**Background**

Schools that teach arithmetic on the Japanese abacus (soroban) want a small one that each child can own, carry in a pencil case and use at the desk. On this pattern every column has one bead worth five and four beads worth one. A bead counts when it is pushed toward the bar that divides them. Large classroom abacuses do not fit a school bag.

**Goals**

- Show every number from 0 to 9,999,999.
- Set columns at least 13 mm apart, so that a child's finger can work one without disturbing the next.
- Give every bead at least 4 mm of travel, so that a counted bead is plain to see.
- Beads stay where they are put on a desk that slopes up to 10°, and all fall back when the abacus is tipped up to clear it.
- The units, thousands and millions columns can be found without counting.
- It lies on a desk without rocking.

**Constraints**

- Size: at most 130 × 66 × 18 mm.
- Mass: at most 50 g.
- Load: a child may press or pull any bead with 30 N in any direction. Nothing may break.
- Safety: EN 71 for toys. A loose bead is a choking hazard, so no bead or other small part may come free, even after falls from desk height onto a hard floor.
- Volume: 100,000 a year.
- Maker: a moulder of small plastic goods, with hand assembly at the bench. Its moulds open straight, without slides, and it has no paint line.

The designer's answer:

**What fills the width and the depth**

Seven digits need seven columns and 35 beads. Five beads, the dividing beam, two strokes and two frame walls have to fit across 66 mm, so the bead's length matters most. With 3 mm for the beam, 4 mm for each stroke and 4.5 mm for each wall, balls could be only 9 mm across, which is small for a finger on columns 13 mm apart. Plain discs, 13.5 mm across and 7.5 mm long, would fit, but 35 of them in polystyrene weigh about 37 g.

A double cone of the same size weighs 0.5 g, or 17.5 g for the set. It also leaves a V between neighbours for the fingertip. I choose it, with a rounded ridge and flat ends 4.4 mm across.

The field inside the frame is 51 mm wide. With a 3 mm beam set 11.7 mm above the centreline, the upper bead travels 4.8 mm and the lower ones 5.7 mm. The frame comes to 60 mm. At a pitch of 14.7 mm the ridges stand 1.2 mm apart, and still about 0.7 mm when two beads lean toward each other by all their play. The length is 117 mm.

Depth follows from the bead. Its ridge is 6.75 mm from the rod's axis and it hangs 0.18 mm low on its bore, so it reaches 6.93 mm. The front face stands 7.25 mm from the axis. Behind, the inside of the panel is also at 7.25 mm, followed by 1 mm of panel and a 0.5 mm recess. The total is 16 mm.

**Rods that a finger can bend**

The worst push is on a lower bead halfway between beam and wall, a span of 35.7 mm. Taking the ends as free to turn, the moment is 30 × 35.7 / 4 = 268 N·mm. A 3 mm round rod has a section modulus of 2.65 mm³, so it sees 101 MPa. ABS yields near 40 MPa and is out. Steel wire of 2 mm would carry the load, but seven pieces weigh 10 g and take the abacus to about 50 g, with nothing to spare. Seven 3 mm bamboo rods weigh only 2 g, but the stress is near what bamboo bears, and a snapped rod frees beads that a child can choke on. I use 3 mm round bar of a hard aluminium alloy, 6082-T6, sawn to 57 mm and tumbled smooth. It yields near 250 MPa, about 2.5 times the stress, and the seven rods weigh 7.6 g. The grip in the beam and the friction of the beads have to be tested on this bar.

The bead's bore is 3.3 mm at its narrow end and 3.43 mm at the other, which is the draft of its core pin. Friction alone holds the bead. With a coefficient of about 0.3, it starts to slide at a tilt of about 17°, so I need no spring or detent.

**Getting 35 beads in, and never out**

A one-piece frame with rods pushed in from the side would need 14 side holes, which a straight-opening mould cannot form, and plugs to shut the rods in. I split the frame in the plane of the rods instead. Each half then has half-round seats, 3.1 mm across, open to the parting. The rods lie in them and are shut in. The outer walls stop the rods endwise, with 0.3 mm to spare at each end.

Both halves are ABS, which takes falls better than polystyrene and can be fused with solvent cement. Screws could be undone by a child, and have no room in a 4.5 mm border. A solid border would add about 9 g and take the mass over 50 g, so each half has an outer and an inner wall, 1.2 mm thick near the seam, with a 2.1 mm channel between them. Cement goes on the outer wall only. The channel keeps the surplus from the beads, and a 0.3 mm groove round the outside takes the rest.

Eight flat pegs on the front frame, 4 mm long and 0.1 mm tight, wedge in the back shell's channel. They align the halves and hold them while the cement sets, so no clamp is needed.

**A thin beam across a long frame**

A bead driven at the beam loads it across its 3 mm thickness. Over the full 108 mm the moment is 810 N·mm. At a rod hole about 15 mm³ of section modulus is left, which gives 54 MPa: too much for ABS. A 4.5 mm beam would bring the stress down to 24 MPa but would still bow 3.6 mm, and it would take 0.75 mm from each stroke.

I hold the middle instead. The back shell has a web 25 mm wide, with two short forks that straddle the beam on either side of the middle rod. The longest free span is now 47 mm: 30 × 47 / 4 / 15 = 24 MPa, with a bow of about 1 mm, leaving out any help from the rods. The beam levers over the fork nearest the load, so a prong of 0.9 × 3 mm can take nearly 40 N, or about 14 MPa in shear.

The rest of the panel has nothing to carry across the middle, so two windows of 33.5 × 41.5 mm take out 2.7 g.

The beam is moulded by itself, pulled along its rod holes and parted at half its thickness. The holes are six-sided, 2.9 mm across the flats, so they grip a 3 mm rod on six lines and leave the corners free. Tongues at its ends are nipped in pockets of the two halves. They reach 3 mm forward of the seam and 2 mm behind it, so the frame will not close on a beam put in back to front. Three moulded dots on the front edge mark units, thousands and millions without paint.

**Moulding and assembly**

- **Back shell:** parted at the groove and gated in the middle of the web. The sprue is drilled off, and its pad stays 0.2 mm below the rim.
- **Front frame:** parted at the seam, with an edge gate at one end.
- **Beads:** 3.5 million a year, parted and gated on the ridge, then tumbled to take off the flash.

Nothing is bought in as a finished part. The order of assembly is:

1. Press the seven rods through the beam until the short ends stand out 15.3 mm. This makes a stiff comb.
2. Thread four beads on each long end and one on each short end, with the comb level.
3. Lay the front frame face down in a nest, lower the comb in and press the tongues home.
4. Wet the outer seam with cement and press on the back shell.
5. Tip the abacus both ways to see that every bead falls.

**Check against the brief**

- **Range:** met; seven columns of one and four beads.
- **Column spacing, 13 mm:** met, 14.7 mm.
- **Travel, 4 mm:** met, 4.8 mm above the beam and 5.7 mm below.
- **Beads stay at 10°:** to be tested; about 17° expected.
- **All fall back when tipped:** missed. The tip that drops the ones away from the beam drops the fives onto it, where they count. Clearing them takes a sweep of the finger, or a reset device that isn't in the model. The buyer has to be asked whether the sweep will do.
- **Finding the columns:** to be tested. The dots are black on black and only 0.3 mm proud, so they may be easier to feel than to see.
- **No rocking:** to be tested for warp. Only the rim touches the desk.
- **Size:** met, 117 × 60 × 16 mm.
- **Mass:** to be weighed on the first mouldings; about 48 g expected.
- **30 N on any bead:** to be tested. The beam sees 24 MPa, against a yield near 40 MPa, but that leaves out the notch at the rod hole and the strain of the pressed-in rod, which have to be worked out before release. An inner wall sees about 22 MPa, if each half takes 15 N at 5 mm from its root over some 14 mm of wall. The rod sees 101 MPa, against a yield near 250 MPa.
- **EN 71 and falls:** to be tested. Every rod end is shut inside the frame, and safety rests on the cemented seam and on the rods, since one that snaps can let its beads go.
- **Maker:** met for straight-opening moulds and no paint; no moulding has a side hole, and the dots are moulded.
- **Volume, 100,000 a year:** not shown. Mould cavities, the sawing of 700,000 rods and the bench time for threading have to be worked out.

Two more faults stay open, and one trade-off remains. A bead clears the panel by only 0.27 mm when its rod sinks in the seats, so a warped panel would rub. A few newtons on the back of the web bend it onto the middle column's beads. For both, the panel has to move back, where the depth limit leaves 2 mm, or be made stiffer. And a frame closed for good cannot be repaired.

design.py (build123d, millimetres) builds the pieces and their assembly, and ends with product, the parts list, where each made piece names the folder of its shop programs. Its other words: bodies: what moves as one, the first standing still; joins: how the copies of a body hold; joints: a tree, each at 0 in the pose drawn; stops: copies that meet at the end of a range; order: each copy with the way it comes from, and how far; show: about six seconds of the product at work; yearly: how many are made in a year; spec: the ratings, loads, sizes and flows of such a product.

FILE: design.py
from math import radians, tan

from build123d import *


# Frame: two halves of channel section that meet in the plane of the rods
LENGTH, WIDTH, CORNER = 117, 60, 3
FRONT_DEPTH, BACK_DEPTH = 7.25, 8.75  # from the seam to each face; the beads hang clear of table and panel
BORDER, INNER_CORNER = 4.5, 1  # from the outside to the bead field
WALL, ROOT, DRAFT = 1.2, 0.3, 1
EDGE = 0.5
REVEAL = 0.3  # shadow groove at the seam, which takes spare cement
GRIP, LEAD = 0.1, 0.3  # interference and lead-in of pegs, tongues and rods
CHANNEL = BORDER - 2 * WALL

# Back panel
RIM, RECESS, RECESS_CORNER, STEP_ANGLE, STEP_BLEND = 3.8, 0.5, 2, 45, 1
PANEL = 1
WINDOW_L, WINDOW_W, WINDOW_CORNER, WINDOW_EDGE, WEB = 33.5, 41.5, 10.5, 0.4, 25
GATE_D, GATE_H, DIMPLE_D, DIMPLE_H = 2.5, 0.3, 2.2, 0.65
FORK_T, FORK_L, FORK_H, FORK_FLARE = 0.9, 9, 2.5, 8  # short, so that they draw no sink lines down the web
PANEL_Z = BACK_DEPTH - RECESS - PANEL
GATE_Z = BACK_DEPTH - RECESS + GATE_H

# Flat pegs of the front frame, which wedge in the channel of the back shell
PEG_T, PEG_H, PEG_X, PEG_Y = 1, 4, 22, 20

# Rods and beads
RODS, PITCH, ROD_D = 7, 14.7, 3
ROD_L = 57
SEAT_D = ROD_D + 0.1
ONES = 4
CONE_D, BEAD_L, BEAD_END, RIDGE_R = 14, 7.5, 4.4, 0.4  # 13.5 over the rounded ridge
BORE = ROD_D + 0.3  # at its narrow end

# Beam
BEAM_Y, BEAM_T = 11.7, 3
BEAM_H, BEAM_DRAFT, BEAM_GAP = 13.2, 5, 0.5  # the gap is at each end
BEAM_L = LENGTH - 2 * (BORDER + BEAM_GAP)
LINE_R = 0.15  # the fine line along its back edge
LAND = PITCH + 3  # where the line is left off and the forks bear
TONGUE_L, TONGUE_FRONT, TONGUE_BACK = 3, 3, 2  # off centre, so that the dots can only face the front
DOT_R, DOT_H, DOT_EVERY = 0.9, 0.3, 3  # unit dots on the front edge

# Travel of the beads between the inner walls and the beam
WALL_Y = WIDTH / 2 - BORDER - BEAD_END / 2 * tan(radians(DRAFT))
FIVE_STROKE = WALL_Y - BEAM_Y - BEAM_T / 2 - BEAD_L
ONE_STROKE = WALL_Y + BEAM_Y - BEAM_T / 2 - ONES * BEAD_L
ROD_X = [(rod - (RODS - 1) / 2) * PITCH for rod in range(RODS)]
FINGER = 30  # newtons, the full push of a finger

# How far each bead lies from zero; row 0 holds the fives, rows 1 to 4 the ones from the beam outward
SHIFT = [
    [FIVE_STROKE, FIVE_STROKE, FIVE_STROKE, FIVE_STROKE, 3.3, 3.1, 3.7],
    [3.3, 3.2, 3.2, 3.2, 3.2, 1.3, 3.8],
    [0, 3.2, 3.2, 3.2, 3.1, 0.5, 2.8],
    [0, 3.2, 3.2, 3.2, 2.8, 0.5, 2.8],
    [0, 3.2, 3.2, 3.2, 2.8, 0.5, 2.8],
]


def frame_half(depth, roof, roof_r, pocket):
    """Outer and inner wall on the seam at z = 0, with the rod seats and the pockets for the beam."""
    with BuildPart() as half:
        with BuildSketch():
            RectangleRounded(LENGTH, WIDTH, CORNER)
        extrude(amount=depth, taper=DRAFT)
        fillet(half.edges().group_by(Axis.Z)[-1], EDGE)
        with BuildSketch():
            RectangleRounded(LENGTH - 2 * WALL, WIDTH - 2 * WALL, CORNER - WALL)
            RectangleRounded(LENGTH - 2 * (BORDER - WALL), WIDTH - 2 * (BORDER - WALL), INNER_CORNER + WALL, mode=Mode.SUBTRACT)
        extrude(amount=depth - WALL, taper=DRAFT, mode=Mode.SUBTRACT)
        fillet(half.edges(Select.LAST).group_by(Axis.Z)[-1], ROOT)
        with BuildSketch():
            RectangleRounded(LENGTH - 2 * BORDER, WIDTH - 2 * BORDER, INNER_CORNER)
        extrude(amount=roof, taper=DRAFT, mode=Mode.SUBTRACT)
        fillet(half.edges(Select.LAST).group_by(Axis.Z)[-1], roof_r)
        # Half-round rod seats
        with BuildSketch(Plane.XZ):
            with GridLocations(PITCH, 0, RODS, 1):
                Circle(SEAT_D / 2)
        extrude(amount=ROD_L / 2, both=True, mode=Mode.SUBTRACT)
        # Pockets that grip the tongues
        with BuildSketch():
            with Locations((0, BEAM_Y)):
                Rectangle(BEAM_L + 2 * TONGUE_L, BEAM_T - GRIP)
        extrude(amount=pocket, mode=Mode.SUBTRACT)
        fillet(half.edges(Select.LAST).group_by(Axis.Z)[-1].filter_by(Axis.X), ROOT)
    return half.part


def make_back_shell():
    with BuildPart() as shell:
        add(frame_half(BACK_DEPTH, PANEL_Z, ROOT, TONGUE_BACK))
        # Shadow groove
        with BuildSketch():
            Rectangle(LENGTH, WIDTH)
            RectangleRounded(LENGTH - 2 * REVEAL, WIDTH - 2 * REVEAL, CORNER - REVEAL, mode=Mode.SUBTRACT)
        extrude(amount=REVEAL, mode=Mode.SUBTRACT)
        # Sloping step from the rim down to the panel, with a cove at its foot
        with BuildSketch(Plane.XY.offset(BACK_DEPTH)):
            RectangleRounded(LENGTH - 2 * RIM, WIDTH - 2 * RIM, RECESS_CORNER)
        extrude(amount=-RECESS, taper=STEP_ANGLE, mode=Mode.SUBTRACT)
        fillet(shell.edges(Select.LAST).group_by(Axis.Z)[0], STEP_BLEND)
        # Windows
        with BuildSketch(Plane.XY.offset(PANEL_Z)):
            with GridLocations(WEB + WINDOW_L, 0, 2, 1):
                RectangleRounded(WINDOW_L, WINDOW_W, WINDOW_CORNER)
        extrude(amount=PANEL, mode=Mode.SUBTRACT)
        panel = shell.faces().filter_by(Plane.XY).sort_by(Axis.Z)[-2]
        fillet([edge for wire in panel.inner_wires() for edge in wire.edges()], WINDOW_EDGE)
        # Gate pad, with the dimple where the sprue is drilled off
        with BuildSketch(Plane.XY.offset(BACK_DEPTH - RECESS)):
            Circle(GATE_D / 2)
        extrude(amount=GATE_H, taper=DRAFT)
        with Locations((0, 0, GATE_Z)):
            Cone(0, DIMPLE_D / 2, DIMPLE_H, align=(Align.CENTER, Align.CENTER, Align.MAX), mode=Mode.SUBTRACT)
        # A fork on each side of the middle rod rests on the beam and steadies it
        with BuildSketch(Plane.XY.offset(PANEL_Z)):
            with Locations((-PITCH / 2, BEAM_Y), (PITCH / 2, BEAM_Y)):
                Rectangle(FORK_T, FORK_L)
        extrude(amount=-FORK_H, taper=DRAFT / 2)
        fillet(shell.edges(Select.LAST).group_by(Axis.Z)[-1], ROOT)
        with BuildSketch(Plane.XY.offset(BEAM_H / 2)):
            with Locations((0, BEAM_Y)):
                Rectangle(WEB, BEAM_T)
        extrude(amount=-FORK_H, taper=-FORK_FLARE, mode=Mode.SUBTRACT)
    return shell.part


def make_front_frame():
    # The open ring on the working side
    pegs = [Pos(x * PEG_X, y * (WIDTH - BORDER) / 2) for x in (-1, 1) for y in (-1, 1)]
    pegs += [Pos(x * (LENGTH - BORDER) / 2, y * PEG_Y) * Rot(Z=90) for x in (-1, 1) for y in (-1, 1)]
    with BuildPart() as frame:
        add(frame_half(FRONT_DEPTH, FRONT_DEPTH, EDGE, TONGUE_FRONT))
        # Each peg stands on a rib across the channel
        with BuildSketch():
            with Locations(pegs):
                Rectangle(PEG_T, CHANNEL + WALL)
        extrude(amount=FRONT_DEPTH - WALL, taper=-DRAFT / 2)
        with BuildSketch():
            with Locations(pegs):
                Rectangle(PEG_T, CHANNEL + GRIP)
        extrude(amount=-PEG_H, taper=DRAFT)
        chamfer(frame.edges().group_by(Axis.Z)[0].filter_by(lambda edge: edge.length < PEG_T), LEAD)
    return frame.part


def make_beam():
    """Drafted both ways from the parting line, which runs along the middle of its edges."""
    with BuildPart() as beam:
        with BuildSketch(Plane.XZ):
            Rectangle(BEAM_L, BEAM_H)
            with Locations((0, (TONGUE_BACK - TONGUE_FRONT) / 2)):
                Rectangle(BEAM_L + 2 * TONGUE_L, TONGUE_FRONT + TONGUE_BACK)
        extrude(amount=BEAM_T / 2, taper=BEAM_DRAFT)
        # Lead-ins on the tongues and for the rods
        side = beam.faces().sort_by(Axis.Y)[0]
        chamfer(side.edges().filter_by(Axis.X).sort_by(SortBy.LENGTH)[:4], LEAD)
        with Locations(Plane.XZ.offset(BEAM_T / 2)), GridLocations(PITCH, 0, RODS, 1):
            CounterSinkHole(ROD_D / 2 - LEAD, ROD_D / 2 + LEAD, counter_sink_angle=90)
        # Six flats grip each rod, and the corners between them spare the beam
        with BuildSketch(Plane.XZ):
            with GridLocations(PITCH, 0, RODS, 1):
                RegularPolygon((ROD_D - GRIP) / 2, 6, major_radius=False)
        extrude(amount=BEAM_T / 2, mode=Mode.SUBTRACT)
        mirror(about=Plane.XZ)
        # The line along the back edge, and the unit dots
        with Locations([(x * (BEAM_L + LAND - 2 * EDGE) / 4, 0, BEAM_H / 2) for x in (-1, 1)]):
            Cylinder(LINE_R, (BEAM_L - LAND) / 2 - EDGE, rotation=(0, 90, 0))
        with Locations([(x, 0, DOT_R - DOT_H - BEAM_H / 2) for x in ROD_X[::DOT_EVERY]]):
            Sphere(DOT_R, rotation=(90, 0, 0))
    return beam.part


def make_rod():
    with BuildPart() as rod:
        Cylinder(ROD_D / 2, ROD_L)
    return rod.part


def make_bead():
    """A double cone with a rounded ridge."""
    with BuildPart() as bead:
        with BuildSketch(Plane.XZ) as section:
            Polygon((0, -BEAD_L / 2), (BEAD_END / 2, -BEAD_L / 2), (CONE_D / 2, 0), (BEAD_END / 2, BEAD_L / 2), (0, BEAD_L / 2), align=None)
            fillet(section.vertices().sort_by(Axis.X)[-1], RIDGE_R)
        revolve(axis=Axis.Z)
        with BuildSketch(Plane.XY.offset(BEAD_L / 2)):
            Circle(BORE / 2)
        extrude(amount=-BEAD_L, taper=-DRAFT / 2, mode=Mode.SUBTRACT)
    return bead.part


def bead_y(row, rod):
    if row == 0:
        return WALL_Y - BEAD_L / 2 - SHIFT[row][rod]
    return -WALL_Y + (ONES - row + 0.5) * BEAD_L + SHIFT[row][rod]


BEADS = [(row, rod) for row in range(ONES + 1) for rod in range(RODS)]

if __name__ == "__main__":
    stick, bead = make_rod(), make_bead()
    assembly = Compound(children=[
        Location((0, 0, FRONT_DEPTH), (0, 180, 0)) * make_front_frame(),  # Front frame-1
        Location((0, 0, FRONT_DEPTH)) * make_back_shell(),  # Back shell-1
        Location((0, BEAM_Y, FRONT_DEPTH)) * make_beam(),  # Beam-1
        *[Location((x, 0, FRONT_DEPTH), (90, 0, 0)) * stick for x in ROD_X],  # Rod
        *[Location((ROD_X[rod], bead_y(row, rod), FRONT_DEPTH), (90, 0, -90)) * bead for row, rod in BEADS],  # Bead
    ])


def copy(row, rod):
    return f"Bead-{row * RODS + rod + 1}"


def name(row, rod):
    return f"rod {rod + 1} one {row}" if row else f"rod {rod + 1} five"


def travel(row, rod):
    """The bead's slide at zero, and where it counts."""
    return [-SHIFT[row][rod], (ONE_STROKE if row else FIVE_STROKE) - SHIFT[row][rod]]


def slide(row, rod):
    """A bead spins freely, and has its whole stroke once those ahead of it count and those behind it lie at zero."""
    return {"name": name(row, rod), "type": "turn-slide", "on": "frame", "moves": name(row, rod),
            "at": [ROD_X[rod], bead_y(row, rod), FRONT_DEPTH], "axis": [0, 1 if row else -1, 0], "range": travel(row, rod),
            "after": {name(other, rod) + ".slide": travel(other, rod)[other < row] for other in range(1, ONES + 1) if row and other != row}}


def stops(row, rod):
    behind = copy(row + 1, rod) if 0 < row < ONES else "Back shell-1"
    ahead = copy(row - 1, rod) if row > 1 else "Beam-1"
    return [{"joint": name(row, rod) + ".slide", "at": at, "between": [copy(row, rod), other]} for at, other in zip(travel(row, rod), (behind, ahead))]


def setting(number):
    """The slides that show a number; seen from the front, rod 1 is the units rod."""
    digits = [number // 10 ** rod % 10 for rod in range(RODS)]
    return {name(row, rod) + ".slide": travel(row, rod)[digits[rod] % 5 >= row if row else digits[rod] >= 5] for row, rod in BEADS}


product = {
    "name": "Pocket soroban",
    "yearly": 100000,
    "pieces": {
        "Front frame": {"folder": "front_frame", "material": "ABS", "finish": "black plastic"},
        "Back shell": {"folder": "back_shell", "material": "ABS", "finish": "black plastic"},
        "Beam": {"folder": "beam", "material": "ABS", "finish": "black plastic"},
        "Rod": {"folder": "rod", "material": "aluminium", "finish": "aluminium"},  # 6082-T6 bar; a softer grade could bend
        "Bead": {"folder": "bead", "material": "PS", "finish": "#d9824c plastic"},
    },
    # The beam's tongues are nipped in their pockets and shut in by the two halves
    "bodies": {"frame": ["Front frame-1", "Back shell-1", "Beam-1"], **{name(*b): [copy(*b)] for b in BEADS}},
    "joins": [
        ["Back shell-1", "Front frame-1", "press"],  # the pegs align the halves and hold them while the cement sets
        ["Back shell-1", "Front frame-1", "glue"],  # solvent cement on the outer wall only; the channel keeps it from the beads
        *[[f"Rod-{rod + 1}", "Beam-1", "press"] for rod in range(RODS)],
    ],
    # Only the friction of its own weight keeps a bead where it is put
    "joints": [slide(*b) for b in BEADS],
    "stops": [stop for b in BEADS for stop in stops(*b)],
    "order": [
        # Beam and rods are pressed together into a comb, which is threaded and laid into the frame lying level
        {"group": "bead set", "steps": [
            {"put": ["Beam-1"]},
            {"put": [f"Rod-{rod + 1}" for rod in range(RODS)], "from": [0, -1, 0], "travel": WIDTH},
            *[{"put": [copy(row, rod) for rod in range(RODS)], "from": [0, -1, 0], "travel": WIDTH} for row in range(1, ONES + 1)],
            {"put": [copy(0, rod) for rod in range(RODS)], "from": [0, 1, 0], "travel": WIDTH / 2},
        ]},
        {"put": ["Front frame-1"]},
        {"put": ["@bead set"], "from": [0, 0, 1], "travel": 25},
        {"put": ["Back shell-1"], "from": [0, 0, 1], "travel": 25},
    ],
    "show": [{"move": setting(number), "seconds": 1.2} for number in (0, 1234567, 8765432, 9999999, 0)],
    "spec": {"size": [LENGTH, WIDTH, FRONT_DEPTH + BACK_DEPTH], "grams": 50,
             "loads": [{"on": "Beam-1", "newtons": FINGER, "way": [0, 1, 0], "at": [ROD_X[1], BEAM_Y, FRONT_DEPTH]},
                       {"on": "Back shell-1", "newtons": FINGER, "way": [0, 0, -1], "at": [0, 0, FRONT_DEPTH + GATE_Z]},
                       *[{"on": f"Rod-{rod + 1}", "newtons": FINGER, "way": [0, 0, 1], "at": [ROD_X[rod], bead_y(2, rod), FRONT_DEPTH]} for rod in (1, 3)]]},
}
